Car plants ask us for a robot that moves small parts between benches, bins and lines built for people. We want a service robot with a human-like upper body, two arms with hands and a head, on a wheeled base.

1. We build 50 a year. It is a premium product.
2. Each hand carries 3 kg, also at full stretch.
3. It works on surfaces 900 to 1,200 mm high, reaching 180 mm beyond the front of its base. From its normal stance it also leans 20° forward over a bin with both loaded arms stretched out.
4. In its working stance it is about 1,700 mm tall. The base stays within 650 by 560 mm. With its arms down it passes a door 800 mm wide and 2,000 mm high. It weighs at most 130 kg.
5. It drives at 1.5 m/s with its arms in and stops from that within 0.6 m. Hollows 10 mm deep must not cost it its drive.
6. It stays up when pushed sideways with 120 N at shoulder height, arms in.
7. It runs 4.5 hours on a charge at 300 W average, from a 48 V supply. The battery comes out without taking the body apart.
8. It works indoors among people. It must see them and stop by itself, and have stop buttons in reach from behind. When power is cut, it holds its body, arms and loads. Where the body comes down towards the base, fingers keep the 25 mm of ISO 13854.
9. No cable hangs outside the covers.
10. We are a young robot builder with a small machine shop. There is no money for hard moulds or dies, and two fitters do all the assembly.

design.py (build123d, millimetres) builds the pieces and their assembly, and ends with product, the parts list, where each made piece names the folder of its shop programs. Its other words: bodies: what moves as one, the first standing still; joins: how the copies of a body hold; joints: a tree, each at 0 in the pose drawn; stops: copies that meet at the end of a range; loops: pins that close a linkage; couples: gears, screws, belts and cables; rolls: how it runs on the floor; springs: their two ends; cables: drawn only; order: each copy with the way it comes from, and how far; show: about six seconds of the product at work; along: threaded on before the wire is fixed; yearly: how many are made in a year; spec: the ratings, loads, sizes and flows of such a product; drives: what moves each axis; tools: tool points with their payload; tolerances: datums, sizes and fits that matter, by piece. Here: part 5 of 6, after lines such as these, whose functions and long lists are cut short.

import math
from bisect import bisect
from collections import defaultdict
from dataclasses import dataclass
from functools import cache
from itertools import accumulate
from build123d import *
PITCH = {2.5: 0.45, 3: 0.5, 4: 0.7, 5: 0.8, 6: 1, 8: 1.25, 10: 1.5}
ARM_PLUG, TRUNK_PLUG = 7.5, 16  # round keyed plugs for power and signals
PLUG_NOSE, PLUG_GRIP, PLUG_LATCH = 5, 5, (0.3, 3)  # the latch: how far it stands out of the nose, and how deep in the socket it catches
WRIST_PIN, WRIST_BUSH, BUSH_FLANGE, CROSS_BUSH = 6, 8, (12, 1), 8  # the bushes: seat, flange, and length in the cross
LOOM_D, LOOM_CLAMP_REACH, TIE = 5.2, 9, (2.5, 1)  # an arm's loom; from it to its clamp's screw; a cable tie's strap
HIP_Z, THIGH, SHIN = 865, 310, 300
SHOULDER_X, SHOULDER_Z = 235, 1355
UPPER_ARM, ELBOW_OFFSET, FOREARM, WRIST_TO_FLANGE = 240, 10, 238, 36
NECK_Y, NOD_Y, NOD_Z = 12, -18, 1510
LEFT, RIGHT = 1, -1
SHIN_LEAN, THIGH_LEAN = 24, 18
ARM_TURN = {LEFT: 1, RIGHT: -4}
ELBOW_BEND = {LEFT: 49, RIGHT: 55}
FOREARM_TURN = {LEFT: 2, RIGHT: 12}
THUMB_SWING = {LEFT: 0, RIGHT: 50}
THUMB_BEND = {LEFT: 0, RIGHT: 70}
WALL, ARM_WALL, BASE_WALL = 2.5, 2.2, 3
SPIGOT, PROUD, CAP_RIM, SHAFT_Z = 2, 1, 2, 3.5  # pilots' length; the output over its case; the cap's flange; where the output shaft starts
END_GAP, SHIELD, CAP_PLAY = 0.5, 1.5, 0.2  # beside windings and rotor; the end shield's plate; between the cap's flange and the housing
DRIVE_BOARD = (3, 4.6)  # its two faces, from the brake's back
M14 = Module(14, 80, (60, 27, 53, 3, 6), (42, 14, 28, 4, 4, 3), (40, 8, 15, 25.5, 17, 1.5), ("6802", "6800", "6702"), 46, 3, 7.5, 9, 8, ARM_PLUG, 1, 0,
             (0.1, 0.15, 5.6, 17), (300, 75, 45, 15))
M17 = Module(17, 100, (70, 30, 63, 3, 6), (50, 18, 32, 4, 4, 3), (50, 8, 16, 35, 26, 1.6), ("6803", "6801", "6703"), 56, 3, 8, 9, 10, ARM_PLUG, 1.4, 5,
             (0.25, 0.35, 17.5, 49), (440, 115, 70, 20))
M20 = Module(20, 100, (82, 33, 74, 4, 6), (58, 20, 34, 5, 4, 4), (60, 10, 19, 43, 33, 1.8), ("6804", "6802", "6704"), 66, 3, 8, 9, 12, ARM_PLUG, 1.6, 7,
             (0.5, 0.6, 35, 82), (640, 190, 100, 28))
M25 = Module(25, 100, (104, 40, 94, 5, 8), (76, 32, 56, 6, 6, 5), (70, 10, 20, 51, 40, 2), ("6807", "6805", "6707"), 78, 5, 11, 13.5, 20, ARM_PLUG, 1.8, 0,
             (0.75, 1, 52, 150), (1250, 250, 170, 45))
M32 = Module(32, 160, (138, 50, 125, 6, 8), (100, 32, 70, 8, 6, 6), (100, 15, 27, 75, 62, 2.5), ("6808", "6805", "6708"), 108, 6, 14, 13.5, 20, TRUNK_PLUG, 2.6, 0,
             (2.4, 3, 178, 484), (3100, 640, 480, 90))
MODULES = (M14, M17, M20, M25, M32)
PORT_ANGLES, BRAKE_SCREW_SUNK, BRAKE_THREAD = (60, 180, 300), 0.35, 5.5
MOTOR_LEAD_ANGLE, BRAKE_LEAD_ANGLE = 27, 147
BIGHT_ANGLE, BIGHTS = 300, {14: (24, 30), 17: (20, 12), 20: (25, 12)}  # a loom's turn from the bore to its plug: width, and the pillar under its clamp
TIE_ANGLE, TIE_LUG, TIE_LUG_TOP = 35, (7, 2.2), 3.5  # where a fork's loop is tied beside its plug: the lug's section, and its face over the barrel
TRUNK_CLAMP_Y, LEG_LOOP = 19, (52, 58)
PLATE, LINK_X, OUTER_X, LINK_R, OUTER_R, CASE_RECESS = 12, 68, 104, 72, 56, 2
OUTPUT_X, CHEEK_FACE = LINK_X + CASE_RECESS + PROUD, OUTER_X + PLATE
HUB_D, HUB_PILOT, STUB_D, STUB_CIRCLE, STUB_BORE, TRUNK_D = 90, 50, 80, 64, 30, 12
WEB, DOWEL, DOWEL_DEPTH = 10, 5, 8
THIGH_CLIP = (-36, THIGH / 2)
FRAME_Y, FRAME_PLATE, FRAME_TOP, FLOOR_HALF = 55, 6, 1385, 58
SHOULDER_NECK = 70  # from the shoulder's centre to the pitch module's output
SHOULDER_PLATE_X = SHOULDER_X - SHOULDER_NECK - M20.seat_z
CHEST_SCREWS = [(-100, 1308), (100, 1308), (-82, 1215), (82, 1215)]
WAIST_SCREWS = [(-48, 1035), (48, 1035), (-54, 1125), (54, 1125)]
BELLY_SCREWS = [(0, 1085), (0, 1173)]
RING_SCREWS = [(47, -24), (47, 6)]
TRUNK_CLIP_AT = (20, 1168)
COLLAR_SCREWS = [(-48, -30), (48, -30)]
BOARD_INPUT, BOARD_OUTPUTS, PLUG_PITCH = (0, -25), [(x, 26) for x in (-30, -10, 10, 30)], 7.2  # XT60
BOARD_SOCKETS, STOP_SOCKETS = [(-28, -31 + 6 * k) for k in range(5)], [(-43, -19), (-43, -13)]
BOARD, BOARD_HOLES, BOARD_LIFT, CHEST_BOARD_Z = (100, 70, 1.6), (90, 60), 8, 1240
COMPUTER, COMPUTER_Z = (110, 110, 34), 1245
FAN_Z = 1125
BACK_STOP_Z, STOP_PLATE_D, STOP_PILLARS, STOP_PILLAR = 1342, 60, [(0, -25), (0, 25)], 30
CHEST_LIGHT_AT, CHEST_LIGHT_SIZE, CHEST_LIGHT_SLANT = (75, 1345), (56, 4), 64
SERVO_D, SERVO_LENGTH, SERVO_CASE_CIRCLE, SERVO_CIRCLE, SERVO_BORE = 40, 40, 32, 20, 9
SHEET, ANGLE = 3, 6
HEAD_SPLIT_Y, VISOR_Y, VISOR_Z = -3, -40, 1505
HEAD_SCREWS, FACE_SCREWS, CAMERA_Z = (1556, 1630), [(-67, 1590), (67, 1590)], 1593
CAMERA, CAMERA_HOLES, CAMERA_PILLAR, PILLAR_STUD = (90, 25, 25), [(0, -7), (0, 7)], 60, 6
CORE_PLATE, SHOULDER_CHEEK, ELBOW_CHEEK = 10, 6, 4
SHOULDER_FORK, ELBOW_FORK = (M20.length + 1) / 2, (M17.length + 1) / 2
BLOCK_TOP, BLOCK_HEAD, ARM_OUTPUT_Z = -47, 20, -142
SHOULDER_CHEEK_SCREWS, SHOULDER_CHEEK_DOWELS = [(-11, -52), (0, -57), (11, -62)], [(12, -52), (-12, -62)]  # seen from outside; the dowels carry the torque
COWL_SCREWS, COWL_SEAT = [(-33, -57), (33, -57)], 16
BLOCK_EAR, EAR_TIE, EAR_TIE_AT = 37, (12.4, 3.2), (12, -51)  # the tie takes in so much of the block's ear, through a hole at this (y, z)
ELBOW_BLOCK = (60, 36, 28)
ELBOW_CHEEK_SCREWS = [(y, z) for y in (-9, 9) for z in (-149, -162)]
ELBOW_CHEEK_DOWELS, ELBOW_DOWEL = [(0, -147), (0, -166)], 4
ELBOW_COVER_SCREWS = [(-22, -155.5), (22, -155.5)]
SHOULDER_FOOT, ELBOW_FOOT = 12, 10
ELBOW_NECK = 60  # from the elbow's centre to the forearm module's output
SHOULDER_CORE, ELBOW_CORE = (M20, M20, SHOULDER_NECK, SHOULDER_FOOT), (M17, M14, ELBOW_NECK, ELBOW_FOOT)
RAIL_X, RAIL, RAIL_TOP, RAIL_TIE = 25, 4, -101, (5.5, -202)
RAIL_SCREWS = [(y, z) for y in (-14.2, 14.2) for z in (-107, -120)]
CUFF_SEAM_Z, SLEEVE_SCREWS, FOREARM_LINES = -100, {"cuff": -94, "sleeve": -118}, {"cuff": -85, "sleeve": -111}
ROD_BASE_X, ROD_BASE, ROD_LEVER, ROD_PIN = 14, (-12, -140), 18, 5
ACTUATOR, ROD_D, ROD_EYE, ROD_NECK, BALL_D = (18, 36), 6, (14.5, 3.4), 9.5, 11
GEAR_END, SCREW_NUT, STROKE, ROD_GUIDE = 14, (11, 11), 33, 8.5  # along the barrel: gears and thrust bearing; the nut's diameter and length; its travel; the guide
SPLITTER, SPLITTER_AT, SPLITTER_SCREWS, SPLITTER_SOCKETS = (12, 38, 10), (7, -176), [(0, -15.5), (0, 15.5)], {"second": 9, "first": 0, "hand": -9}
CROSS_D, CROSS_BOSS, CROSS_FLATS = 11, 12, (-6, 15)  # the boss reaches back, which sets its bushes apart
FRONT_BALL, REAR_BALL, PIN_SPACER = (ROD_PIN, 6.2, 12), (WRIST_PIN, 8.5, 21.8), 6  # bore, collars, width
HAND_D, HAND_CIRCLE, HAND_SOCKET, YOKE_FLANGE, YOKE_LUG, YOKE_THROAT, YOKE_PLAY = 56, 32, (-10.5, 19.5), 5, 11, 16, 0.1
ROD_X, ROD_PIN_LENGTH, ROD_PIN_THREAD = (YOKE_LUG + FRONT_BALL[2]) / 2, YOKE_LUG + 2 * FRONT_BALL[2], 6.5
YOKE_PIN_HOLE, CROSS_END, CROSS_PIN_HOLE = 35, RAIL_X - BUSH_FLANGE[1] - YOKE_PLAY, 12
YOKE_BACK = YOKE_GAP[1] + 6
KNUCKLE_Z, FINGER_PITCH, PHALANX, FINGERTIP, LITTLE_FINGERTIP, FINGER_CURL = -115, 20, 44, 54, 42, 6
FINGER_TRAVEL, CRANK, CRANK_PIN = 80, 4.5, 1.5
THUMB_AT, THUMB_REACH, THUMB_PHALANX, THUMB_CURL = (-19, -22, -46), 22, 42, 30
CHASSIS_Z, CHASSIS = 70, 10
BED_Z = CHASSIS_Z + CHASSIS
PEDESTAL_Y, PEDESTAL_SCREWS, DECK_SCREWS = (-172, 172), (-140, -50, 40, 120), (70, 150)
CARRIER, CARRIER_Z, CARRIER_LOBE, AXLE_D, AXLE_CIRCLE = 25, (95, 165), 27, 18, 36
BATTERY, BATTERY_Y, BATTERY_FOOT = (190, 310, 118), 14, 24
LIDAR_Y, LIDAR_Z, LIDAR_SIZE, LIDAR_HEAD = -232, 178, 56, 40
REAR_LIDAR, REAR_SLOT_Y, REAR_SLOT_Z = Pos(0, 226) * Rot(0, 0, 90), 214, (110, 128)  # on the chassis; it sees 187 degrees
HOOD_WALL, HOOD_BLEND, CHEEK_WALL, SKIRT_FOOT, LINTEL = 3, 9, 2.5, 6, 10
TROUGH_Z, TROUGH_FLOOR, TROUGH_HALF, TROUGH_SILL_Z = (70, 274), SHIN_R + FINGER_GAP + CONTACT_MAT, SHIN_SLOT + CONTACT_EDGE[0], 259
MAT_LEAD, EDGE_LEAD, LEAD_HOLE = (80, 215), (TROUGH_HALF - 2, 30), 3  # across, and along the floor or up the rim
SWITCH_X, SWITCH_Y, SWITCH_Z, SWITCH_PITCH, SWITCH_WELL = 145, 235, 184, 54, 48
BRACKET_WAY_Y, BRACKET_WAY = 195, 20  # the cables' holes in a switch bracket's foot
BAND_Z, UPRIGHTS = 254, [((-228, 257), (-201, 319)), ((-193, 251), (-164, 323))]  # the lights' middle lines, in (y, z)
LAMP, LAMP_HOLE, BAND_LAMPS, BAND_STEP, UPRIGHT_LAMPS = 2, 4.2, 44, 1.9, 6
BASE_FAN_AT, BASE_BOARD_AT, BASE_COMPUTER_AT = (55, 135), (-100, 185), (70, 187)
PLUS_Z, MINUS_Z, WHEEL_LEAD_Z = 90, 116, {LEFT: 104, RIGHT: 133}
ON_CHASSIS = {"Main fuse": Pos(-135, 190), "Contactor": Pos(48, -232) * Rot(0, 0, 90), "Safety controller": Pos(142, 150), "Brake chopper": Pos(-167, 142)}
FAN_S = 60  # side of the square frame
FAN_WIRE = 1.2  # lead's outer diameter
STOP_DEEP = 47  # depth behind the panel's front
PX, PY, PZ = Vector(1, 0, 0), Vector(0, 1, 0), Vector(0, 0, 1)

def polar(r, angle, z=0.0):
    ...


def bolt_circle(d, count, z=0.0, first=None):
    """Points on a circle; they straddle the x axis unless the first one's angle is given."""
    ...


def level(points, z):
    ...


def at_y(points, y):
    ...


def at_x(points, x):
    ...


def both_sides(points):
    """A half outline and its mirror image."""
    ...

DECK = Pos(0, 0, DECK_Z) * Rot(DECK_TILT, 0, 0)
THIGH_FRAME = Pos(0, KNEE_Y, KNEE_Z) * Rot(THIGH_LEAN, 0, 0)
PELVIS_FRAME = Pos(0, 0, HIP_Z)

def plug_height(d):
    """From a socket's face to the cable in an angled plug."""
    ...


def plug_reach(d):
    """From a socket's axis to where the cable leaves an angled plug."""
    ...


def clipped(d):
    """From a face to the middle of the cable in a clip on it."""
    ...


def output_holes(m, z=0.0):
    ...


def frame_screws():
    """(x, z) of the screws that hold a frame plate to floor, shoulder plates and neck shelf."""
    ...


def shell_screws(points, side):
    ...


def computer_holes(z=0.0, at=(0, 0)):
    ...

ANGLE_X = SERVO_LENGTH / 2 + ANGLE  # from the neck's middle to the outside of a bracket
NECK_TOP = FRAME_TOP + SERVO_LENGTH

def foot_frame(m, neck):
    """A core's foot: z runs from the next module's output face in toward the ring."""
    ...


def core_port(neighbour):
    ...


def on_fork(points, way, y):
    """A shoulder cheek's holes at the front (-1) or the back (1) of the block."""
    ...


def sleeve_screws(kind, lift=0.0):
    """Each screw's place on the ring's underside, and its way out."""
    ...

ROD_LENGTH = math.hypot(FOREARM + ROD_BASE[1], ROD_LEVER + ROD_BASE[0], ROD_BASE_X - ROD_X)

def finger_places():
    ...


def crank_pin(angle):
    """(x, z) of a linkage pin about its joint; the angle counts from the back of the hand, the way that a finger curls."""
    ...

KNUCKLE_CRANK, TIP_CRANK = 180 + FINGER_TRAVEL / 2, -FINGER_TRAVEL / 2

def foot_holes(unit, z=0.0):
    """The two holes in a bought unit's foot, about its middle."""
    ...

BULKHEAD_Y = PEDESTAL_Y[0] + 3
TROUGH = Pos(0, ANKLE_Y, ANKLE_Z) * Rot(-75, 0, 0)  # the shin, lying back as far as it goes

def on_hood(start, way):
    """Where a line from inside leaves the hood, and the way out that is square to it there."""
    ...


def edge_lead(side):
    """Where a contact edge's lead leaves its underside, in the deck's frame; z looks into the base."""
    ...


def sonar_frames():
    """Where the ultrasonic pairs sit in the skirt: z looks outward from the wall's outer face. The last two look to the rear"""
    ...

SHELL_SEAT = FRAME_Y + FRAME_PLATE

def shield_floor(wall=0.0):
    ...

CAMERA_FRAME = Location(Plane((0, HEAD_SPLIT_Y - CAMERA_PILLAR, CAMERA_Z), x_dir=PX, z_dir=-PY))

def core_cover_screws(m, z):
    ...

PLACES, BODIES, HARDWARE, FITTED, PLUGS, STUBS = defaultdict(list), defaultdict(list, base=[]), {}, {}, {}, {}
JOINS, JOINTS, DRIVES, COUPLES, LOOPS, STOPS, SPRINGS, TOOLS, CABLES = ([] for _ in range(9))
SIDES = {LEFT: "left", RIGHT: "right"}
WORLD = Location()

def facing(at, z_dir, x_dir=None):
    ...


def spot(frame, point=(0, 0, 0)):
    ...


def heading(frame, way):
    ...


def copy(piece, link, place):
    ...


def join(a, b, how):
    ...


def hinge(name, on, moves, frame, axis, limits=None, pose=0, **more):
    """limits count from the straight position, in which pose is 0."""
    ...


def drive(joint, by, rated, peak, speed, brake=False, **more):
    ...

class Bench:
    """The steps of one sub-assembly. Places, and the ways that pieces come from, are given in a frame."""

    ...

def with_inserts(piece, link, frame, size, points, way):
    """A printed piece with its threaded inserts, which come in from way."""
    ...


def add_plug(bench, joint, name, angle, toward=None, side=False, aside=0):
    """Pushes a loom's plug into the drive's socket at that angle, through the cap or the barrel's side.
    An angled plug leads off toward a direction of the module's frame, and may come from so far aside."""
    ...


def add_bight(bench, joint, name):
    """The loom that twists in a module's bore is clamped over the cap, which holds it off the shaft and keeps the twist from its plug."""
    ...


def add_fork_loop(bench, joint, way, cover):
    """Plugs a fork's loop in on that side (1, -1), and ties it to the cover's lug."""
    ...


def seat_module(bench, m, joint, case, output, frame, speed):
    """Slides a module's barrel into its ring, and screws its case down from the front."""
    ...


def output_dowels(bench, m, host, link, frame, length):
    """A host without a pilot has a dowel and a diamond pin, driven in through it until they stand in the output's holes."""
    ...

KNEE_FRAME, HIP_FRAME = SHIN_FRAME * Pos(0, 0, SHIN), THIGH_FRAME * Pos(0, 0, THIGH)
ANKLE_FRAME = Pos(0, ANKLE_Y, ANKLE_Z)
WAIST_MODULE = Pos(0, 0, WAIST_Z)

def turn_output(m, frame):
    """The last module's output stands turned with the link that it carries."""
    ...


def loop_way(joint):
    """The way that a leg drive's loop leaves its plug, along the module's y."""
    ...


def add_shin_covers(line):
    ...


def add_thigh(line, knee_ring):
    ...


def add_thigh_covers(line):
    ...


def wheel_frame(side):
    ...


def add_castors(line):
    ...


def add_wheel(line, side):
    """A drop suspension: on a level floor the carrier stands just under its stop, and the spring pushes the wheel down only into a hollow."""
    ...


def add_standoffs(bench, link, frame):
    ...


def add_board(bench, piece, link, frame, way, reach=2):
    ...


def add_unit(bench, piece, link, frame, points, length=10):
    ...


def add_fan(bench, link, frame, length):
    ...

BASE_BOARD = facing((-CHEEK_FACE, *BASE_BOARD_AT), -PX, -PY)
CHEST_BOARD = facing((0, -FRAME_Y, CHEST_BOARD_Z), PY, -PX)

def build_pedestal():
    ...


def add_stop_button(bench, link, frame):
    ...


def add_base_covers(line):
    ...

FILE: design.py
def add_base(line):
    line.fit("Chassis", "base", Pos(0, 0, CHASSIS_Z))
    for side in SIDES:
        add_wheel(line, side)
    pedestal, knee_ring = build_pedestal()
    for unit, place in ON_CHASSIS.items():
        add_unit(line, unit, "base", Pos(0, 0, BED_Z) * place, foot_holes(unit, 3))
    line.mount(pedestal, WORLD, PZ, 130)
    line.screws("Cap", 8, 30, "base", WORLD, [(side * (OUTER_X + PLATE / 2), y, CHASSIS_Z) for side in SIDES for y in PEDESTAL_SCREWS], -PZ)
    add_castors(line)
    return knee_ring


# ---- Torso and head
NECK_FRAME = Pos(0, NECK_Y, FRAME_TOP)
BACK_STOP = facing((0, SHELL_SEAT + STOP_PILLAR + SHEET, BACK_STOP_Z), PY, PZ)
NOD_FRAME = facing((-SERVO_LENGTH / 2, NOD_Y, NOD_Z), PX, PY)


def neck_servo(bench, joint, on, moves, frame, limits, way):
    unit = bench.put([copy("Neck servo", on, frame), copy("Neck servo output", moves, frame)], frame, way, 50)
    hinge(joint, on, moves, frame, PZ, limits)
    drive(joint, unit, 1.8, 5, 120)


def add_torso(line):
    line.fit("Front frame plate", "torso", WORLD, facing((0, -FRAME_Y, 0), -PY, PX), -PY, 60)
    add_standoffs(line, "torso", CHEST_BOARD)
    for side, name in SIDES.items():
        bench, frame = Bench(f"{name} shoulder unit"), Arm(side).pitch_module
        bench.fit("Shoulder plate", "torso", frame, Pos(0, 0, M20.seat_z))
        seat_module(bench, M20, f"{name} shoulder pitch", "torso", f"{name} shoulder", frame, 120)
        turn_output(M20, frame * Rot(0, 0, 90))
        add_plug(bench, f"{name} shoulder pitch", "in", PORT_ANGLES[1])
        add_bight(bench, f"{name} shoulder pitch", "out")
        line.mount(bench, WORLD, PY, 130)
    bench = Bench("neck shelf")
    bench.fit("Neck shelf", "torso", Pos(0, 0, FRAME_TOP - PLATE))
    neck_servo(bench, "neck yaw", "torso", "neck", NECK_FRAME, (-80, 80), PZ)
    bench.screws("Cap", 3, 16, "torso", NECK_FRAME, bolt_circle(SERVO_CASE_CIRCLE, 4, -PLATE), -PZ)
    bench.mount(with_inserts("Collar", "torso", WORLD, 3, level(COLLAR_SCREWS, FRAME_TOP), -PZ), WORLD, PZ, 60)
    bench.screws("Cap", 3, 16, "torso", WORLD, level(COLLAR_SCREWS, FRAME_TOP - PLATE), -PZ)
    line.mount(bench, WORLD, PZ, 60)
    line.screws("Cap", 5, 16, "torso", WORLD, at_y(frame_screws(), -SHELL_SEAT), -PY)
    bench = Bench("back plate")
    bench.fit("Back frame plate", "torso", WORLD, facing((0, SHELL_SEAT, 0), -PY, PX))
    bench.clip(TRUNK_D, "torso", facing(at_y([TRUNK_CLIP_AT], FRAME_Y)[0], -PY, PX), 8)
    line.mount(bench, WORLD, PY, 60)
    line.screws("Cap", 5, 16, "torso", WORLD, at_y(frame_screws(), SHELL_SEAT), PY)


def add_back_stop(line):
    """A second stop button between the shoulders, in reach of someone who stands at the robot. The frame takes the blow"""
    bench, seats = Bench("back stop"), at_y([(x, BACK_STOP_Z + z) for x, z in STOP_PILLARS], SHELL_SEAT)
    line.put([copy("Stop pillar", "torso", facing(p, PY, PX)) for p in seats], WORLD, PY, 15)
    bench.fit("Stop plate", "torso", BACK_STOP, Pos(0, 0, -SHEET) * Rot(0, 0, 90))
    add_stop_button(bench, "torso", BACK_STOP)
    line.mount(bench, WORLD, PY, 60)
    line.screws("Button", 4, 10, "torso", Pos(0, STOP_PILLAR + SHEET, 0), seats, PY)


def add_torso_covers(line):
    """The board comes in from the side. Its screws and the front shells' pass through the back plate."""
    across = 2 * SHELL_SEAT
    add_board(line, "Chest board", "torso", CHEST_BOARD, [(0, 0, 10), (0, -110, 0), (138, 0, 0), (0, 0, 150)], across)
    for side, name in SIDES.items():
        for half, way in (("front", -1), ("back", 1)):
            line.fit(f"{name.title()} {half} shoulder ring", "torso", WORLD, way=[(side * 4, 0, 0), (0, way * 110, 0)])
        line.screws("Cap", 3, 10, "torso", Pos(0, 0, SHOULDER_Z), at_x(both_sides(RING_SCREWS), side * (SHOULDER_PLATE_X + 4)), PX * side, reach=45)
    for piece, screws in (("Waist front shell", WAIST_SCREWS), ("Chest mount", CHEST_SCREWS), ("Belly plate", BELLY_SCREWS)):
        bench = with_inserts(piece, "torso", WORLD, 4, at_y(screws, -SHELL_SEAT), PY)
        if screws is CHEST_SCREWS:
            shell = bench.fit("Chest shell", "torso", WORLD, way=-PY, travel=140)
            join(shell, bench.first, "glue")
            for name in SIDES.values():
                join(bench.fit(f"{name.title()} chest light", "torso", WORLD, way=-PY, travel=30), shell, "glue")
                join(bench.fit(f"{name.title()} chest lamp", "torso", WORLD, way=PY, travel=20), shell, "glue")
                join(bench.fit(f"{name.title()} hem band", "torso", WORLD, way=PY, travel=140), shell, "glue")
        line.mount(bench, WORLD, -PY, 130)
        line.screws("Cap", 4, 12, "torso", WORLD, at_y(screws, -FRAME_Y), PY, across)
    add_unit(line, "Computer", "torso", facing((0, SHELL_SEAT, COMPUTER_Z), PY, PX), computer_holes(3), 8)
    add_fan(line, "torso", facing((0, SHELL_SEAT, FAN_Z), PY, PX), 20)
    add_back_stop(line)
    line.fit("Waist back shell", "torso", WORLD, way=PY, travel=120)
    line.screws("Cap", 4, 10, "torso", WORLD, at_y(shell_screws(WAIST_SCREWS, 1), SHELL_SEAT + 4), PY)
    bench = Bench("back")
    join(bench.fit("Back mount", "torso", WORLD), bench.fit("Back shell", "torso", WORLD, way=PY, travel=130), "glue")
    line.mount(bench, WORLD, PY, 130)
    line.screws("Cap", 4, 10, "torso", WORLD, at_y(shell_screws(CHEST_SCREWS, 1), SHELL_SEAT + 4), PY)


def add_head(line):
    bracket = line.fit("Neck bracket", "neck", WORLD, facing((-ANGLE_X, NECK_Y, NECK_TOP), PX, PZ), PZ, 60)
    line.screws("Cap", 3, 10, "neck", NECK_FRAME, bolt_circle(SERVO_CIRCLE, 4, SERVO_LENGTH + ANGLE), PZ)
    line.grommets(SERVO_BORE, SERVO_BORE - 1.5, ANGLE, bracket, "neck", NECK_FRAME, [(0, 0, SERVO_LENGTH + ANGLE)], PZ)
    neck_servo(line, "neck pitch", "neck", "head", NOD_FRAME, (-20, 40), PZ)
    line.screws("Button", 3, 12, "neck", NOD_FRAME, bolt_circle(SERVO_CASE_CIRCLE, 4, -ANGLE), -PZ)
    line.fit("Head plate", "head", WORLD, facing((ANGLE_X, HEAD_SPLIT_Y + ANGLE, NOD_Z), -PX, -PY), PX, 60)
    line.screws("Button", 3, 10, "head", NOD_FRAME, bolt_circle(SERVO_CIRCLE, 4, SERVO_LENGTH + ANGLE), PZ)
    eye = Bench("camera")
    camera = eye.fit("Camera", "head", CAMERA_FRAME)
    eye.put([copy("Camera pillar", "head", CAMERA_FRAME * facing(p, -PZ)) for p in level(CAMERA_HOLES, 0)], CAMERA_FRAME, -PZ, 15)
    join(eye.fit("Camera hood", "head", WORLD, way=-PY, travel=20), camera, "glue")
    line.mount(eye, CAMERA_FRAME, PZ, 50)
    line.screws("Cap", 3, 12, "head", CAMERA_FRAME, level(CAMERA_HOLES, -CAMERA_PILLAR - ANGLE), -PZ)
    posts = [(0, z) for z in HEAD_SCREWS]
    line.mount(with_inserts("Head back shell", "head", WORLD, 3, at_y(posts, HEAD_SPLIT_Y + ANGLE), -PY), WORLD, PY, 120)
    line.screws("Cap", 3, 12, "head", WORLD, at_y(posts, HEAD_SPLIT_Y), -PY)
    face = with_inserts("Head front shell", "head", WORLD, 3, at_y(FACE_SCREWS, HEAD_SPLIT_Y), PY)
    join(face.fit("Visor", "head", WORLD, way=-PY, travel=110), face.first, "glue")
    line.mount(face, WORLD, -PY, 140)
    line.screws("Cap", 3, 10, "head", WORLD, at_y(FACE_SCREWS, HEAD_SPLIT_Y + 5), PY, reach=60)


# ---- Arms
class Arm:
    """Each has its link hanging down -z."""

    def __init__(self, side):
        self.side, self.name = side, SIDES[side]
        self.shoulder = Pos(side * SHOULDER_X, 0, SHOULDER_Z)
        self.upper = self.shoulder * Rot(0, 0, ARM_TURN[side])
        self.elbow_axis = self.upper * Pos(0, -ELBOW_OFFSET, -UPPER_ARM)
        self.elbow = self.elbow_axis * Rot(-ELBOW_BEND[side], 0, 0)
        self.forearm = self.elbow * Rot(0, 0, FOREARM_TURN[side])
        self.wrist = self.forearm * Pos(0, 0, -FOREARM)
        self.hand = self.wrist * Pos(0, 0, -WRIST_TO_FLANGE)
        self.pitch_module = self.shoulder * facing((-side * SHOULDER_NECK, 0, 0), -PX * side, PZ)
        self.roll_module = self.shoulder * facing((0, -SHOULDER_FORK, 0), PY, PX * side)
        self.turn_module = self.shoulder * facing((0, 0, ARM_OUTPUT_Z), PZ, PX * side)
        self.elbow_module = self.elbow * ELBOW_MODULE
        self.forearm_module = self.forearm * FOREARM_MODULE

    def __call__(self, part):
        return f"{self.name} {part}"


ELBOW_MODULE = facing((ELBOW_FORK, 0, 0), -PX, PZ)
FOREARM_MODULE = facing((0, 0, -ELBOW_NECK), -PZ, PX)
SPLITTER_FRAME = facing((-RAIL_X, *SPLITTER_AT), PX, PY)


def add_hand(bench, arm):
    """One bought unit. The palm holds the six actuators, which stay undrawn; a link in each finger curls its tip."""
    side, palm = arm.side, copy(f"{arm.name.title()} palm", arm("hand"), arm.hand)
    parts = [palm]

    def digit(name, on, frame, axis, limits, pose, pieces):
        copies = [copy(piece, arm(name), frame * place) for piece, place in pieces]
        hinge(arm(name), arm(on), arm(name), frame, axis, limits, pose)
        drive(arm(name), [palm if on == "hand" else parts[-1], copies[0]], 0.6, 1, 150)
        parts.extend(copies)

    for name, y in zip(("index", "middle", "ring", "little"), finger_places()):
        knuckle, tip, link = arm.hand * facing((0, y, KNUCKLE_Z), PZ, PX * side), arm(f"{name} fingertip"), arm(f"{name} finger link")
        digit(f"{name} finger", "hand", knuckle, PY, (0, FINGER_TRAVEL), 0, [("Finger", WORLD)])
        joint, (palm_pin, tip_pin) = knuckle * Pos(0, 0, -PHALANX), at_y(map(crank_pin, (KNUCKLE_CRANK, TIP_CRANK)), 0)
        parts += [copy("Little fingertip" if name == "little" else "Fingertip", tip, joint * Rot(0, FINGER_CURL, 0)), copy("Finger link", link, knuckle)]
        hinge(tip, arm(f"{name} finger"), tip, joint, PY)
        hinge(link, arm("hand"), link, knuckle * Pos(palm_pin), PY)
        LOOPS.append({"between": [link, tip], "at": spot(joint, tip_pin), "axis": heading(joint, PY)})
    root = arm.hand * facing((side * THUMB_AT[0], *THUMB_AT[1:]), PZ, -PX * side) * Rot(0, 0, side * THUMB_SWING[side])
    digit("thumb base", "hand", root, PZ * side, (0, 70), THUMB_SWING[side], [("Thumb base", WORLD)])
    tip = ("Thumb tip", Pos(0, 0, -THUMB_PHALANX) * Rot(0, THUMB_CURL, 0))  # drawn fast to the thumb
    digit("thumb", "thumb base", root * Pos(THUMB_REACH, 0, 0) * Rot(0, THUMB_BEND[side] - 90, 0), PY, (0, 70), THUMB_BEND[side], [("Thumb", WORLD), tip])
    bench.put(parts)
    TOOLS.append({"on": palm, "at": spot(arm.hand, (-side * 25, 0, -80)), "payload_kg": 3})
    return palm


def rod_frame(arm, way):
    along = Vector(way * (ROD_X - ROD_BASE_X), -ROD_LEVER - ROD_BASE[0], -FOREARM - ROD_BASE[1])
    return arm.forearm * facing((way * ROD_BASE_X, *ROD_BASE), along, PY.cross(along))


def wrist_bushes(bench, piece, length, host, link, frame, points, way):
    what = f"flanged composite bush {WRIST_PIN} x {WRIST_BUSH} x {length}, flange {BUSH_FLANGE[0]}"  # steel, lined with bronze and PTFE: 250 MPa at rest
    for bush in bench.hardware(piece, what, link, frame, points, way, 10, material="steel", grams=round(0.4 + 0.16 * length, 1)):
        join(bush, host, "press")  # its flange is shut in


def add_wrist(bench, arm, rails, splitter):
    fore, wrist, hand = arm("forearm"), arm("wrist"), arm("hand")
    grip = Bench(hand)
    palm = add_hand(grip, arm)
    yoke = grip.fit("Wrist yoke", hand, arm.wrist, way=PZ, travel=20)
    grip.screws("Cap", 3, 10, hand, arm.hand, bolt_circle(HAND_CIRCLE, 4, YOKE_FLANGE), PZ)
    bench.mount(grip, arm.wrist, -PZ, 40)
    bench.dowels(WRIST_PIN, 40, yoke, hand, arm.wrist, [(0, YOKE_BACK - YOKE_PIN_HOLE + 0.5, 0)], PY)  # its end stands out, to be pulled by
    for word, y in SPLITTER_SOCKETS.items():
        bench.plug("Arm plug", splitter, fore, arm.forearm * SPLITTER_FRAME * Pos(0, y, SPLITTER[2]), (fore, word))
    bench.plug("Arm plug", palm, hand, arm.hand * Pos(*HAND_SOCKET, YOKE_FLANGE), (hand, "in"))
    actuators = []
    for way, word in ((1, "first"), (-1, "second")):
        frame, case_link, rod_link = rod_frame(arm, way), arm(f"{word} actuator"), arm(f"{word} rod")
        balls = [copy("Anchor ball", fore, arm.forearm * facing((way * ROD_BASE_X, *ROD_BASE), PX)),
                 copy("Rod end ball", hand, arm.wrist * facing((way * ROD_X, -ROD_LEVER, 0), PX))]
        actuators.append(bench.put([copy("Wrist actuator", case_link, frame), copy("Wrist rod", rod_link, frame), *balls], arm.forearm, [(0, 0, -13), (0, -60, 0)]))
        JOINTS.append({"name": case_link, "type": "ball", "on": fore, "moves": case_link, "at": spot(frame), "axis": heading(frame, PZ), "range": [-12, 12]})
        JOINTS.append({"name": rod_link, "type": "slide", "on": case_link, "moves": rod_link, "at": spot(frame, (0, 0, 60)), "axis": heading(frame, PZ), "range": [-STROKE / 2, STROKE / 2]})
        LOOPS.append({"between": [rod_link, hand], "type": "ball", "at": spot(frame, (0, 0, ROD_LENGTH)), "axis": heading(frame, PX)})
    bench.fit("Pin spacer", fore, arm.forearm, facing((-PIN_SPACER / 2, *ROD_BASE), PX), [(0, -10, 0), (0, 0, -6), (0, -50, 0)])
    (base_pin,) = bench.dowels(WRIST_PIN, 60, rails[0], fore, arm.forearm, [(30, *ROD_BASE)], -PX)
    join(base_pin, rails[1], "press")
    bench.fit("Rod pin", hand, arm.wrist, facing((ROD_PIN_LENGTH / 2, -ROD_LEVER, 0), PX), PX, 60)
    bench.fit("Lock nut", hand, arm.wrist, facing((-ROD_PIN_LENGTH / 2, -ROD_LEVER, 0), -PX), -PX, 20)
    # Each range holds with the other axis straight; tilted both ways at once, the wrist ends with the actuators' stroke
    hinge(arm("wrist pitch"), fore, wrist, arm.wrist, -PX, (-60, 60))
    hinge(arm("wrist side"), wrist, hand, arm.wrist, PY * arm.side, (-35, 35))
    # The ratings are those at 60 degrees of pitch, where the rods' levers are shortest (8.4 and 5.4 mm); straight, the wrist gives twice as much.
    drive(arm("wrist pitch"), actuators[0][:2], 9, 13.6, 180, brake=True, **{"with": arm("wrist side")})
    drive(arm("wrist side"), actuators[1][:2], 5.5, 8.4, 180, brake=True, **{"with": arm("wrist pitch")})


def build_forearm(arm):
    bench, fore, core, frame = Bench(arm("forearm")), arm("forearm"), arm("elbow core"), arm.forearm
    bench.fit("Forearm ring", fore, frame)
    seat_module(bench, M14, arm("forearm roll"), fore, core, arm.forearm_module, 180)
    foot = arm.elbow * FOREARM_MODULE
    turn_output(M14, foot)
    add_bight(bench, arm("forearm roll"), "in")
    add_plug(bench, arm("forearm roll"), "out", PORT_ANGLES[1])
    bench.fit("Forearm cuff", fore, frame, way=PZ, travel=60)
    cross = Bench(arm("wrist cross"))
    hub = cross.fit("Wrist cross", arm("wrist"), arm.wrist, Rot(0, 90, 0))
    for way, y in zip((-1, 1), CROSS_FLATS):
        wrist_bushes(cross, "Wrist bush", CROSS_BUSH, hub, arm("wrist"), arm.wrist, [(0, y, 0)], PY * way)
        cross.dowels(WRIST_PIN, 16, hub, arm("wrist"), arm.wrist, [(way * (RAIL_X + RAIL - 16), 0, 0)], PX * way)
    rails = []
    for side, name in SIDES.items():
        rail = Bench(arm(f"forearm's {name} rail"))
        rails.append(rail.fit("Forearm rail", fore, frame, facing((side * (RAIL_X + RAIL / 2) - RAIL / 2, 0, 0), PX, PY)))
        wrist_bushes(rail, "Rail bush", RAIL, rails[-1], fore, arm.wrist, [(side * RAIL_X, 0, 0)], -PX * side)
        if side == RIGHT:
            splitter = rail.fit("Bus splitter", fore, frame, SPLITTER_FRAME, PX, 10)
            rail.screws("Button", 3, 10, fore, frame * SPLITTER_FRAME, level(SPLITTER_SCREWS, -RAIL), -PZ)
        bench.mount(rail, frame, PX * side, 20)
        bench.screws("Button", 3, 8, fore, frame, at_x(RAIL_SCREWS, side * (RAIL_X + RAIL)), PX * side)
        if side == LEFT:
            bench.mount(cross, frame, -PX, 25)
            bench.fit("Rail tie", fore, frame, facing((-RAIL_X, *RAIL_TIE), PX, PY), -PX, 10)  # keeps the fork from spreading off the cross's pins
        bench.screws("Button", 4, 10, fore, frame, [(side * (RAIL_X + RAIL), *RAIL_TIE)], PX * side)
    bench.fit("Forearm sleeve", fore, frame, way=-PZ, travel=160)
    for kind in SLEEVE_SCREWS:
        for at, way in sleeve_screws(kind, 2):
            bench.screws("Button", 3, 8, fore, frame, [at], way)
    add_wrist(bench, arm, rails, splitter)
    bench.diamond_pin(M14, 12, add_core(bench, "Elbow core", ELBOW_CORE, core, arm.elbow_module), core, foot * Rot(0, 0, 180))
    bench.screws("Cap", 4, 16, core, foot, output_holes(M14, -ELBOW_FOOT), -PZ)
    cover = close_core(bench, M17, "Elbow core cover", arm("elbow"), core, arm("elbow fork"), arm.elbow_module, 150)
    add_fork_loop(bench, arm("elbow"), 1, cover)
    turn_output(M17, arm.elbow_axis * ELBOW_MODULE)
    return bench


def add_core(bench, piece, sizes, link, frame):
    m, neighbour, neck, foot = sizes
    unit, hole = Bench(f"{link}'s core"), core_port(neighbour)
    core = unit.fit(piece, link, frame)
    unit.grommets(hole, LOOM_D, foot + SPIGOT, core, link, frame * foot_frame(m, neck), [(0, 0, -SPIGOT)], -PZ)  # grips the loom, which twists beyond it
    bench.mount(unit, frame, PX, 40)
    return core


def close_core(bench, m, cover, joint, link, fork, frame, speed):
    drum = bench.fit(cover, link, frame, way=PZ, travel=60)
    bench.screws("Button", 3, 8, link, frame, core_cover_screws(m, m.seat_z + CORE_PLATE + 2), PZ)
    seat_module(bench, m, joint, link, fork, frame, speed)
    add_plug(bench, joint, "foot", PORT_ANGLES[1], -PZ, side=True)
    return drum


def arm_covers(line, name, link, frame, screws, seat, length, way, liner=None):
    front = with_inserts(f"{name} front", link, frame, 3, at_y(screws, -seat), PY)
    if liner:
        join(front.fit(liner, link, frame, way=PY, travel=40), front.first, "glue")
    line.mount(front, frame, way, 100)
    line.fit(f"{name} back", link, frame, way=-way, travel=100)
    line.screws("Cap", 3, length, link, frame, at_y(screws, seat + 3.5), PY)


def add_arm(line, arm):
    core, cowl, fork = arm("shoulder"), arm("upper arm"), arm("elbow fork")
    hinge(arm("shoulder pitch"), "torso", core, arm.shoulder, -PX, (-170, 170))
    hinge(arm("shoulder roll"), core, cowl, arm.shoulder, -PY * arm.side, (-15, 150))  # under 0 only with the arm raised past the chest
    hinge(arm("arm turn"), cowl, fork, arm.shoulder, PZ, (-150, 150), ARM_TURN[arm.side])
    hinge(arm("elbow"), fork, arm("elbow core"), arm.elbow, -PX, (0, 125), ELBOW_BEND[arm.side])
    hinge(arm("forearm roll"), arm("elbow core"), arm("forearm"), arm.wrist, PZ, (-113, 113), FOREARM_TURN[arm.side])
    line.diamond_pin(M20, 14, add_core(line, "Shoulder core", SHOULDER_CORE, core, arm.roll_module), core, arm.pitch_module * Rot(0, 0, 90 * arm.side))
    line.screws("Cap", 5, 20, core, arm.pitch_module, output_holes(M20, -SHOULDER_FOOT), -PZ)
    cover = close_core(line, M20, "Shoulder core cover", arm("shoulder roll"), core, cowl, arm.roll_module, 120)
    front = line.fit("Shoulder output cheek", cowl, arm.shoulder, facing((0, -SHOULDER_FORK, 0), -PY, PX), -PY, 30)
    output_dowels(line, M20, front, cowl, arm.roll_module, 10)
    line.screws("Countersunk", 5, 14, cowl, arm.roll_module, output_holes(M20, -SHOULDER_CHEEK), -PZ)
    bench, output = Bench(arm("upper arm")), arm.upper * Pos(0, 0, ARM_OUTPUT_Z)
    sleeve = bench.fit("Shoulder block", cowl, arm.shoulder)
    seat_module(bench, M17, arm("arm turn"), cowl, fork, arm.turn_module, 150)
    turn_output(M17, output)
    add_plug(bench, arm("arm turn"), "in", PORT_ANGLES[1])
    bench.tie("Ear tie", sleeve, cowl, arm.shoulder * facing((arm.side * (EAR_TIE[0] / 2 - BLOCK_EAR), EAR_TIE_AT[0], BLOCK_TOP), -PY * arm.side, PX * arm.side))
    add_bight(bench, arm("arm turn"), "out")
    bench.diamond_pin(M17, 12, bench.fit("Elbow block", fork, arm.upper, way=-PZ, travel=20), fork, output)
    bench.screws("Cap", 4, 35, fork, output, output_holes(M17, -ELBOW_BLOCK[2]), -PZ)
    pinned, output = Bench(arm("elbow output cheek")), arm.elbow_axis * ELBOW_MODULE
    cheek = pinned.fit("Elbow output cheek", fork, arm.upper)
    output_dowels(pinned, M17, cheek, fork, output, 6)
    bench.mount(pinned, arm.upper, PY, 80)
    bench.mount(build_forearm(arm), arm.upper, [-PX * ELBOW_CHEEK, -PY * 100])
    bench.screws("Countersunk", 4, 10, fork, output, output_holes(M17, -ELBOW_CHEEK), -PZ)
    idler = bench.fit("Elbow idler cheek", fork, arm.upper, way=-PX, travel=20)
    for side, host in ((LEFT, cheek), (RIGHT, idler)):
        bench.dowels(ELBOW_DOWEL, 12, host, fork, arm.upper, at_x(ELBOW_CHEEK_DOWELS, side * (ELBOW_BLOCK[0] / 2 - DOWEL_DEPTH)), PX * side)
        bench.screws("Countersunk", 4, 12, fork, arm.upper, at_x(ELBOW_CHEEK_SCREWS, side * (ELBOW_BLOCK[0] / 2 + ELBOW_CHEEK)), PX * side)
    line.mount(bench, arm.shoulder, -PZ, 40)
    add_fork_loop(line, arm("shoulder roll"), -arm.side, cover)
    back = line.fit("Shoulder idler cheek", cowl, arm.shoulder, facing((0, SHOULDER_FORK, 0), PY, -PX), PY, 30)
    for way, host in ((-1, front), (1, back)):
        line.dowels(DOWEL, 14, host, cowl, arm.shoulder, on_fork(SHOULDER_CHEEK_DOWELS, way, SHOULDER_FORK - DOWEL_DEPTH), PY * way)
        line.screws("Countersunk", 4, 14, cowl, arm.shoulder, on_fork(SHOULDER_CHEEK_SCREWS, way, SHOULDER_FORK + SHOULDER_CHEEK), PY * way)


def add_arm_covers(line, arm):
    arm_covers(line, "Elbow cover", arm("elbow fork"), arm.upper, ELBOW_COVER_SCREWS, ELBOW_BLOCK[1] / 2, 45, Vector(0, -1, 1).normalized(), "Elbow slot liner")
    arm_covers(line, "Cowl", arm("upper arm"), arm.shoulder, COWL_SCREWS, COWL_SEAT, 40, -PY)


def assemble():
    line = Bench("robot")
    # The sprung wheels carry a third of the weight, so they slip at 280 N, before their thrust lifts a trailing castor (310 N); from 1.5 m/s it stops in 0.5 m.
    # Pushed from the side it leans half a degree, and then stands on that wheel's stop, 220 mm from the middle. It drives at 1.5 m/s with its arms in,
    # and at 0.8 m/s with a load held out or backward; from these speeds the safety feet catch it if a castor is stopped dead.
    # Each range is the joint's own. The controller keeps the centre of mass within 70 mm of the waist's place as posed, where all castors stay down,
    # and the thigh 25 mm off the plinth, which it meets with the ankle at 45 to 55
    hinge("ankle", "base", "shin", ANKLE_FRAME, -PX, (0, 75), SHIN_LEAN)
    hinge("knee", "shin", "thigh", KNEE_FRAME, PX, (0, 145), SHIN_LEAN + THIGH_LEAN)
    hinge("hip", "thigh", "pelvis", PELVIS_FRAME, PX, (-100, 90), -THIGH_LEAN)
    hinge("waist", "pelvis", "torso", WAIST_MODULE, PZ, (-90, 90))
    add_thigh(line, add_base(line))
    add_torso(line)
    for side in SIDES:
        add_arm(line, Arm(side))
    add_head(line)
    for add_covers in (add_shin_covers, add_thigh_covers, add_base_covers, add_torso_covers):
        add_covers(line)
    for side in SIDES:
        add_arm_covers(line, Arm(side))
    return line.steps


ORDER = assemble()

# ======== Cables, all
FAN_LEADS, FAN_LEADS_END = [(1, "red rubber"), (-1, "black rubber")], FAN_S / 2 + 12
RED, PLAIN, SIGNAL = "red rubber", "black rubber", "grey rubber"
# A loom's strands: diameter, finish, and place across the loom
TRUNK = [(5, RED, -2.55, -2), (5, PLAIN, 2.55, -2), (6, SIGNAL, 0, 2.9)]  # 2 x 6 mm2; 2 x 0.75 and 8 x 0.14 mm2
ARM_LOOM = [(2, RED, -1.2, -1), (2, PLAIN, -1.2, 1), (3, SIGNAL, 1.1, 0)]  # 2 x 1 mm2; 4 x 0.14 mm2; laid up round, so that it twists
WHEEL_PAIR, LIGHT_PAIR, LAMP_PAIR = ([(d, RED, -d / 2, 0), (d, PLAIN, d / 2, 0)] for d in (3.6, 2.6, 1.2))  # 2 x 4, 2 x 1.5 and 2 x 0.25 mm2
BEND = 3.1  # a strand's least radius, in diameters


def loom(strands, *runs):
    """Strands side by side along one way. Each run is (link, frame, corners); the corners are rounded for the stiffest strand, or by their fourth number."""
    radius = max(BEND * d + math.hypot(u, v) for d, _, u, v in strands)
    path = [(link, Vector(spot(frame, tuple(p)[:3]))) for link, frame, points in runs for p in points]
    radii = [(*p, radius)[3] for *_, points in runs for p in points]
    laid = [(*path[0], (path[1][1] - path[0][1]).normalized())]
    for (_, a), (link, b), (_, c), bend in zip(path, path[1:], path[2:], radii[1:]):
        before, after = (b - a).normalized(), (c - b).normalized()
        lead = bend * math.tan(math.radians(before.get_angle(after)) / 2)
        for point, way in ((b - before * lead, before), (b + after * lead, after)):
            if (point - laid[-1][1]).dot(way) > 1 and (c != path[-1][1] or (c - point).dot(after) > 1):
                laid.append((link, point, way))
    laid.append((*path[-1], (path[-1][1] - path[-2][1]).normalized()))
    ways = [way for *_, way in laid]
    across = next((turn for way in [*ways, PX, PY] if (turn := ways[0].cross(way)).length > 0.1)).normalized()
    for d, finish, u, v in strands:
        aside, points = across * u + ways[0].cross(across) * v, []
        for before, (link, point, way) in zip([ways[0], *ways], laid):
            if before.cross(way).length > 0.001:
                aside = aside.rotate(Axis((0, 0, 0), before.cross(way)), before.get_angle(way))
            points.append([link, [round(c, 2) for c in point + aside], [round(c, 3) for c in way]])
        CABLES.append({"d": d, "finish": finish, "through": points})


def cable(d, *runs, finish=PLAIN):
    loom([(d, finish, 0, 0)], *runs)


def plugged(joint, name, reach=0):
    """The run out of a drive's plug, and straight on for reach."""
    link, place, (mouth,) = PLUGS[joint, name]
    return link, place, [mouth, *([Vector(mouth) + (PX if mouth[0] else PZ) * reach] if reach else [])]


def back(run):
    link, frame, points = run
    return link, frame, points[::-1]


def plug(at, rise):
    """From a board's socket straight up."""
    return [(*at, BOARD_LIFT + BOARD[2]), (*at, rise)]


def module_leads(m, link, frame):
    """The motor's three phases, through the end shield and the brake's groove, and the brake's pair; each ends in its socket under the drive."""
    r, socket_z = m.lead_r + m.lead / 2, m.drive_z + DRIVE_BOARD[0] - 1
    for k, finish in enumerate((RED, SIGNAL, PLAIN), -1):
        cable(m.lead, (link, frame * Rot(0, 0, MOTOR_LEAD_ANGLE), [(r, k * m.lead, z) for z in (m.shield_z - END_GAP, socket_z)]), finish=finish)
    for y, finish in ((-0.5, RED), (0.5, PLAIN)):
        cable(1, (link, frame * Rot(0, 0, BRAKE_LEAD_ANGLE), [(r, y, z) for z in (m.drive_z, socket_z)]), finish=finish)


def leg_loop(joint):
    """From a leg drive's plug through its clamp, and three quarters round behind the cap to the axis: the loop winds and unwinds as the joint turns."""
    _, link, frame, _ = FITTED[joint]
    r, z, way, (far, wide) = M32.port_circle / 2, M32.length + plug_height(TRUNK_PLUG), loop_way(joint), LEG_LOOP
    return link, frame, [(-r, way * plug_reach(TRUNK_PLUG), z), *((x, y, z, wide / 2) for x, y in ((-r, way * wide), (far, way * wide), (far, 0))), (0, 0, z)]


def leg_cables():
    outside, (y, middle), behind = -CHEEK_FACE - clipped(TRUNK_D), THIGH_CLIP, OUTPUT_X - M32.length - plug_height(TRUNK_PLUG)
    loom(TRUNK, leg_loop("ankle"), ("base", ANKLE_FRAME, [(-OUTER_X, 0, 0), (-CHEEK_FACE - 34, 0, 0)]), ("base", BASE_BOARD, plug(BOARD_OUTPUTS[0], 34)[::-1]))
    loom(TRUNK, plugged("ankle", "link"), plugged("knee", "link"))
    loom(TRUNK, leg_loop("knee"), ("thigh", THIGH_FRAME, at_x([(0, 0), (y, 85), (y, middle), (y, THIGH - 85), (0, THIGH)], outside)), back(leg_loop("hip")))
    x, z = TRUNK_CLIP_AT
    up_the_back = at_y([(x, z - 14), (x, CHEST_BOARD_Z + BOARD_INPUT[1])], FRAME_Y - clipped(TRUNK_D))
    loom(TRUNK, plugged("hip", "link"), ("pelvis", PELVIS_FRAME, [(behind, -11, 67), (0, 0, 61), (0, 0, 100)]),
         ("torso", WAIST_MODULE, [(0, 0, M25.length + 14)]), ("torso", WORLD, up_the_back), ("torso", CHEST_BOARD, plug(BOARD_INPUT, 40)[::-1]))


def torso_cables():
    top, window_z = COMPUTER_Z + COMPUTER[1] / 2, 1330

    def from_computer(x, *points):
        return "torso", WORLD, [(x, 82, top), (x, 82, window_z), (x, 36, window_z), *points]

    loom(ARM_LOOM, ("torso", CHEST_BOARD, plug(BOARD_OUTPUTS[1], 40)), ("torso", WORLD, [(40, -15, 1245), (45, 20, 1110)]), back(plugged("waist", "in", 15)))
    loom(ARM_LOOM[:2], from_computer(-28, (-10, 5, window_z)), ("torso", CHEST_BOARD, plug(BOARD_OUTPUTS[2], 60)[::-1]))
    cable(4, from_computer(28, (28, 30, 1300)), ("torso", CHEST_BOARD, plug(BOARD_SOCKETS[2], 85)[::-1]))  # 24 V and the bus
    cable(4, ("torso", BACK_STOP, [(0, 0, -STOP_DEEP), (0, 0, -110)]), ("torso", WORLD, [(43, -25, 1300)]), ("torso", CHEST_BOARD, plug(STOP_SOCKETS[1], 30)[::-1]))
    cable(2.5, from_computer(36, (6, NECK_Y, 1355), (6, NECK_Y, FRAME_TOP)))
    for x, end in ((-1.5, ("neck", WORLD, [(-1.5, NECK_Y, 1440), (-1.5, NECK_Y, NOD_Z), (-1.5, NOD_Y + SERVO_D / 2, NOD_Z)])),
                   (1.5, ("head", WORLD, [(30, 10, NOD_Z + 30), (30, 10, CAMERA_Z), (30, HEAD_SPLIT_Y - CAMERA_PILLAR, CAMERA_Z)]))):
        slack = [(x, NECK_Y, 1445), (10, 26, 1480), (24, 24, NOD_Z)] if x > 0 else []
        cable(2.5, from_computer(-40 + 2 * x, (x, NECK_Y, 1356 - 2 * x), (x, NECK_Y, FRAME_TOP)), ("neck", WORLD, slack), end)
    for side in SIDES:
        x, z = side * CHEST_LIGHT_AT[0], CHEST_LIGHT_AT[1]
        lamp, _ = min(shield_floor(WALL + LAMP).find_intersection_points(Axis((x, 0, z), PY)), key=lambda hit: hit[0].Y)
        loom(LAMP_PAIR, from_computer(side * 50, (side * 52, 0, window_z + 12), (side * 62, -70, z), (x, -90, z), lamp))
    for x, colour in FAN_LEADS:
        y, z = SHELL_SEAT + FAN_WIRE / 2, FAN_Z + FAN_LEADS_END
        route = [(y, z), (y, z + 3), (70, z + 11), (70, COMPUTER_Z - COMPUTER[1] / 2)]
        cable(FAN_WIRE, ("torso", WORLD, at_x(route, x * FAN_WIRE / 2)), finish=colour)


def round_barrel(m, angles):
    return [polar(m.barrel / 2 + TIE_LUG_TOP + LOOM_D / 2 + 0.6, angle, m.port_z) for angle in angles]


def out_of_bore(joint, name="out"):
    """Up a module's hollow shaft, through the clamp over its cap, and down to the plug."""
    m, link, frame, _ = FITTED[joint]
    (width, length), port = BIGHTS[m.size], m.port_circle / 2
    crown = m.length + length + clipped(LOOM_D)
    back_in = [(width, 0, crown - 14.5), (port, 0, m.length + PLUG_GRIP + 4)] if width > port else []
    return (link, frame * Rot(0, 0, BIGHT_ANGLE), [(0, 0, m.length), (0, 0, crown, 10), (width, 0, crown, 10), *back_in]), plugged(joint, name)


def through_foot(joint, neck):
    """From a fork module's plug along its barrel, and out through the core's foot."""
    m, link, frame, _ = FITTED[joint]
    return plugged(joint, "foot"), (link, frame, level([(-m.barrel / 2 - 6, 0), (-neck, 0)], (m.length + 1) / 2))


def arm_cables(arm):
    side, core, cowl, fork, elbow, fore = arm.side, *map(arm, ("shoulder", "upper arm", "elbow fork", "elbow core", "forearm"))
    loom(ARM_LOOM, ("torso", CHEST_BOARD, plug(BOARD_OUTPUTS[0 if side == LEFT else 3], FRAME_Y)), back(plugged(arm("shoulder pitch"), "in", 40)))
    loom(ARM_LOOM, *through_foot(arm("shoulder roll"), SHOULDER_NECK), *out_of_bore(arm("shoulder pitch")))
    over_ear = [(side * (EAR_TIE[0] / 2 - BLOCK_EAR), y, BLOCK_TOP + LOOM_D / 2) for y in (32, 6)]
    loom(ARM_LOOM, plugged(arm("shoulder roll"), "loop"), (core, arm.roll_module, round_barrel(M20, [side * a for a in (-TIE_ANGLE, -12, 12, TIE_ANGLE, 60)])),
         (cowl, arm.shoulder, [(0, 32, -39), *over_ear, (-side * M17.port_circle / 2, -3, BLOCK_TOP + 1)]), plugged(arm("arm turn"), "in"))
    # The elbow's loop is 165 mm from the block to the plug; bent right up, the elbow takes 135 of it round the barrel
    wrap = round_barrel(M17, [TIE_ANGLE, 15, *(angle - ELBOW_BEND[side] for angle in (40, 12, -18))])
    slack = [*level([(-28, -25), (19, -25), (19, -3), (0, 0)], -187), (0, 0, ARM_OUTPUT_Z)]
    loom(ARM_LOOM, plugged(arm("elbow"), "loop"), (elbow, arm.elbow_module, wrap), (fork, arm.upper, slack), *out_of_bore(arm("arm turn")))
    loom(ARM_LOOM, *through_foot(arm("elbow"), ELBOW_NECK), *out_of_bore(arm("forearm roll"), "in"))
    inlet = Vector(SPLITTER[2] / 2 - RAIL_X, SPLITTER_AT[0], SPLITTER_AT[1] + SPLITTER[1] / 2)
    cable(2.5, plugged(arm("forearm roll"), "out", 4.5), (fore, arm.forearm, [inlet + PZ * 4.5, inlet]))
    for way, word, detour, along, bow in ((1, "first", [], 48, 17), (-1, "second", [(-4, 26, -174)], 13, 29)):
        case, root = rod_frame(arm, way), ACTUATOR[0] / 2
        cable(2.5, plugged(fore, word, 9.5), (fore, arm.forearm, detour), (arm(f"{word} actuator"), case, [(0, root + bow, along), (0, root, along)]))
    # The hand's lead is 135 mm from plug to plug, with a loop across the forearm; drawn taut round the cross, the wrist's farthest pose takes 90
    x, y = HAND_SOCKET
    cable(2.5, plugged(fore, "hand", 28), (fore, arm.forearm, [(19, 17, -205), (x - 4, 17, -205)]), (arm("wrist"), arm.wrist, [(x - 4, 12, 0)]), back(plugged(arm("hand"), "in", 6)))


def base_cables():
    def lead(d, *points, finish=PLAIN):
        cable(d, ("base", WORLD, points), finish=finish)

    def from_board(at, rise, *points):
        return ("base", BASE_BOARD, plug(at, rise)), ("base", WORLD, points)

    def to_computer(dy, dz):
        """Through the right switch bracket's upper grommet."""
        return [(-128, y, upper + dz) for y in (BRACKET_WAY_Y + dy, BASE_COMPUTER_AT[0] + COMPUTER[1] / 2)]

    rear, thick, thin = BATTERY_Y + BATTERY[1] / 2, CHEEK_FACE + clipped(7), CHEEK_FACE + clipped(4)
    plus, minus = ((BOARD_INPUT[0] + way * PLUG_PITCH / 2, BOARD_INPUT[1]) for way in (1, -1))
    upper, lower = (SWITCH_Z + way * SWITCH_PITCH / 2 for way in (1, -1))
    lead(7, (-60, rear, lower), (-60, BRACKET_WAY_Y, lower), (22.5 - SWITCH_X, BRACKET_WAY_Y, lower), finish=RED)  # battery to isolator
    lead(7, (-135, 200, lower - 25), (-135, 200, 106), finish=RED)  # isolator to fuse
    lead(7, (-135, 165, 95), (-135, 150, 95), (-thick, 90, PLUS_Z), (-thick, -226, PLUS_Z), (26, -226, PLUS_Z), finish=RED)  # fuse to contactor
    cable(7, *from_board(plus, 40, (-150, -215, 140), (-95, -245, 118), (26, -245, 118)), finish=RED)  # contactor to board
    cable(7, *from_board(minus, 40, (-thick, 0, MINUS_Z), (-thick, 200, MINUS_Z), (-60, 200, MINUS_Z), (-60, rear, MINUS_Z)))  # back to the battery
    lead(4, (70, -222, 95), (135, -222, 95), (135, -186, 170), (135, -140, 170), finish=RED)  # the contactor's inlet to the converter
    lead(4, (60, rear, MINUS_Z), (60, 190, MINUS_Z), (thin, 190, MINUS_Z), (thin, 0, MINUS_Z), (140, -70, 124), (140, -70, 148))  # back to the battery
    loom(WHEEL_PAIR, *from_board(BOARD_OUTPUTS[3], 30, (-146, -155, 192), (-146, -190, 192), (158, -190, 192), (158, -140, 192), (158, -35, 222), (138, -20, 222), (138, 0, 222)))
    loom(LIGHT_PAIR, *from_board(BOARD_OUTPUTS[1], 51, (-167, 142, 211), (-167, 142, 110)))  # to the chopper
    over_capacitor = (-128, 176)
    for k, (d, socket) in enumerate(((4, BOARD_SOCKETS[4]), (3, STOP_SOCKETS[1]))):  # 24 V, bus and torque off from the safety controller, and the back's stop button to it
        x, z, rise = 164 + 5 * k, BASE_BOARD_AT[1] + socket[1], 27 + 5 * k
        across = [(-CHEEK_FACE - rise, *over_capacitor), (-CHEEK_FACE - rise, -200, z - 8), (x, -200, z - 8)]
        cable(d, *from_board(socket, rise, *across, (x, -120, 208), (x, 125 + 8 * k, 208), (152, 140 + 8 * k, 165), (152, 140 + 8 * k, 140)))
    cable(4, *from_board(BOARD_SOCKETS[2], 23, (-135, 15, 160)))  # the base computer to the trunk's bus
    cable(4, *from_board(BOARD_SOCKETS[3], 23, (-139, *over_capacitor), (-139, -195, 170), (152, -195, 170), (152, -130, 184), (152, -34, 184), (135, -14, 184), (135, 0, 184)))  # bus and 24 V to the wheel drive
    lead(4, (132, 122, 140), (132, 122, 155))  # both torque-off lines and the safe stop, from the safety controller to the wheel drive
    lead(4, (130, -140, 198), (130, -180, 198), (-168, -180, 198), (-168, -25, 200), (-135, -8, 200), (-135, 15, 200))  # 24 V to the computer
    lead(3, (142, -50, 152), (142, -20, 146), (144, 85, 146), (144, 100, 130), (144, 115, 130))  # 24 V to the safety controller
    lead(3, (148, 115, 124), (148, -232, 124), (70, -232, 124))  # contactor coil
    lead(4, (SWITCH_X, SWITCH_Y - STOP_DEEP, upper), (SWITCH_X, 165, upper), (SWITCH_X, 165, 140))  # stop button, two channels
    lead(3, (SWITCH_X, SWITCH_Y - 25, lower), (SWITCH_X, 178, lower), (SWITCH_X, 178, 140))  # start button and its lamp
    charging = [(-SWITCH_X, SWITCH_Y - 25), (-SWITCH_X, BRACKET_WAY_Y + 3), (-45, BRACKET_WAY_Y + 3)]
    loom(LIGHT_PAIR, ("base", WORLD, [*level(charging, upper), (*charging[-1], 180), (-45, rear, 180)]))
    lead(3, (-75, rear, 190), (-75, 191, 190), (-75, 191, upper), *to_computer(-4, 0))  # the battery's bus
    scanner_y = REAR_LIDAR.position.Y
    lead(3, (-28, scanner_y, 93), (-85, scanner_y, 93), (-85, 206, 93), (-85, 206, 170), (-85, 193, 186), (-85, 193, upper - 4), *to_computer(-2, -4))  # the rear lidar's supply and data
    lead(3, (28, scanner_y, 93), (132, scanner_y, 93), (132, 185, 93))  # its fields, to the safety controller
    contacts = [(TROUGH, at_y([MAT_LEAD], TROUGH_FLOOR) + at_y([MAT_LEAD], TROUGH_FLOOR + 15)), *((DECK * edge_lead(side).location, [(0, 0, 0), (0, 0, 15)]) for side in SIDES)]
    for k, (run, way) in enumerate(zip(contacts, ([], [(99, 215, 235)], [(-100, 215, 228), (70, 215, 228)])), -1):  # mat and edges, to the safety controller
        y, z = BRACKET_WAY_Y + 3 * k, 128 - 4 * k
        cable(2, ("base", *run), ("base", WORLD, [*way, (100, y, 205), (100, y, lower), (128, y, lower), (128, y, z), (128, 185, z)]))
    lead(3, (-28, LIDAR_Y, 190), (-158, -205, 185), (-158, -25, 185), (-135, -8, 185), (-135, 15, 185))  # the lidar's supply and data
    lead(3, (28, LIDAR_Y, 190), (176, -205, 190), (176, -120, 208), (176, 145, 208), (152, 157, 165), (152, 157, 140))  # its fields, to the safety controller
    at, out = on_hood((0, *UPRIGHTS[1][0]), -PX)
    lead(3, at - out * (HOOD_WALL + LAMP), at - out * 25, (-180, -25, 232), (-135, -8, 232), (-135, 15, 232))  # the hood's lamp
    for dz, colour in FAN_LEADS:
        x, y, z = BASE_FAN_AT[0] + FAN_LEADS_END, BULKHEAD_Y - FAN_WIRE / 2, BASE_FAN_AT[1] + dz * FAN_WIRE / 2
        lead(FAN_WIRE, (x, y, z), (x + 3.5, y, z), (x + 9, -177, z + 8), (120, -177, z + 12), (142, -177, 160 + dz), (142, -140, 160 + dz), finish=colour)
    sonars = [frame.location for frame in sonar_frames()]
    for a, b, between in ((4, 2, [(195, -190, 175)]), (2, 0, []), (0, 1, []), (1, 3, [(-195, -190, 175)]), (5, 6, [])):
        cable(2, ("base", sonars[a], [(-8, 0, -16), (-8, 0, -26)]), ("base", WORLD, between), ("base", sonars[b], [(8, 0, -26), (8, 0, -16)]))
    cable(2, ("base", sonars[3], [(-8, 0, -16), (-8, 0, -26)]), ("base", WORLD, [(-176, -100, 192), (-172, -30, 192), (-135, -8, 192), (-135, 15, 192)]))
    cable(2, ("base", sonars[5], [(8, 0, -16), (8, 0, -56)]), ("base", WORLD, [(-85, 205, upper + 8), (-100, 193, upper + 4), *to_computer(-2, 4)]))
    for side, name in SIDES.items():  # each wheel's lead hangs free for 90 mm, so that it follows the carrier
        way = [(thick + 8, 20), (thick, 45), (thick, 72), (135, 104)] if side == LEFT else [(-130, -65), (-thick, -110), (-thick, -205), (thick, -205), (thick, -40), (135, 20)]
        cable(7, (f"{name} wheel carrier", wheel_frame(side), [(0, 0, 0), (0, 0, -CARRIER - 22)]), ("base", WORLD, [*level(way, WHEEL_LEAD_Z[side]), (*way[-1], 155)]))


for *module, _ in FITTED.values():
    module_leads(*module)
base_cables()
leg_cables()
torso_cables()
for each_side in SIDES:
    arm_cables(Arm(each_side))


# ======== Pieces
SILVER, BLACK, GRAPHITE, WHITE, YELLOW = "#c3c5d3 paint", "#141416 paint", "#3b3b3f paint", "#e2e2ea plastic", "#f0c419 plastic"
AL6061, AL7075, AL5052, S235, S355 = "aluminium 6061-T6", "aluminium 7075-T6", "aluminium 5052-H32", "mild steel S235", "structural steel S355"
ANODISED = "black anodised"


def pair(*names):
    return [f"{side} {name}" for name in names for side in ("Left", "Right")]


def sized(*names):
    return [f"{name} {m.size}" for name in names for m in MODULES]


MADE = [
    (AL6061, "aluminium", sized("Housing", "End cap", "End shield") + ["Shin web", "Thigh web", "Thigh rib", "Torso floor", "Front frame plate", "Back frame plate",
                                                                       "Shoulder plate", "Neck shelf", "Wheel carrier"]),
    (AL7075, "aluminium", sized("Rotor shaft") + pair("shin plate", "thigh plate", "pelvis plate") + ["Waist plate", "Shoulder output cheek", "Shoulder idler cheek",
                                                                                                      "Wrist cross", "Neck bracket", "Head plate"]),
    (AL7075, ANODISED, ["Output hub", "Shoulder core", "Elbow core", "Shoulder block", "Elbow block", "Forearm ring", "Forearm rail", "Wrist yoke"]),
    (AL5052, "aluminium", ["Lidar bracket"]),
    (S235, "black paint", ["Chassis", "Bulkhead", "Switch bracket", "Guide bridge"] + pair("pedestal cheek")),
    (S235, "yellow paint", ["Stop plate"]),
    (S355, "blackened steel", ["Elbow output cheek", "Elbow idler cheek"]),
    ("steel C45", "steel", sized("Output shaft")),
    ("steel C45", "blackened steel", ["Idler stub", "Guide post", "Safety foot"]),
    ("spring steel", "steel", ["Wheel spring"]),
    ("FR4", "green", ["Base board", "Chest board"]),
    ("ABS", SILVER, ["Hood", "Hood tail", "Thigh cheek", "Chest shell", "Back shell"]),
    ("ABS", BLACK, ["Plinth nose"]),
    ("ABS", "#141416 plastic", ["Cheek liner", "Lidar tray", "Lidar screen"]),
    ("PETG", SILVER, pair("side panel")),
    ("PETG", GRAPHITE, ["Shin front cover", "Shin back cover"]),
    ("PETG", BLACK, ["Front skirt", "Trough"]),
    ("resin", SILVER, ["Belly plate", "Cowl front", "Cowl back", "Elbow cover front", "Elbow cover back", "Forearm cuff", "Forearm sleeve"] + pair("hem band")),
    ("resin", GRAPHITE, ["Shin cap"]),
    ("resin", BLACK, pair("corner skirt", "rear skirt", "plinth wing", "front shoulder ring", "back shoulder ring")
     + ["Pelvis cover", "Thigh front cover", "Thigh back cover", "Waist front shell", "Waist back shell", "Collar", "Head front shell", "Head back shell",
        "Shoulder core cover", "Elbow core cover", "Elbow slot liner", "Camera hood"]),
    ("resin", "grey plastic", ["Cheek spine", "Chest mount", "Back mount"]),
    ("resin", "chrome", ["Visor"]),  # not plated: clear and polished, under a half-mirror lacquer that the camera sees through
    ("resin", YELLOW, pair("light guide", "light bar") + ["Light tick"]),
    ("resin", "white plastic", pair("chest light")),
]


def threads(points, along, size, depth, male=False, pitch=None):
    return [{"male": male, "d": size, "pitch": pitch or PITCH[size], "from": list(p), "to": list(Vector(p) + along * depth)} for p in points]


def bought(what, material, finish, grams, thread_list=None):
    return {"bought": what, "material": material, "finish": finish, "grams": round(grams, 2), **({"threads": thread_list} if thread_list else {})}
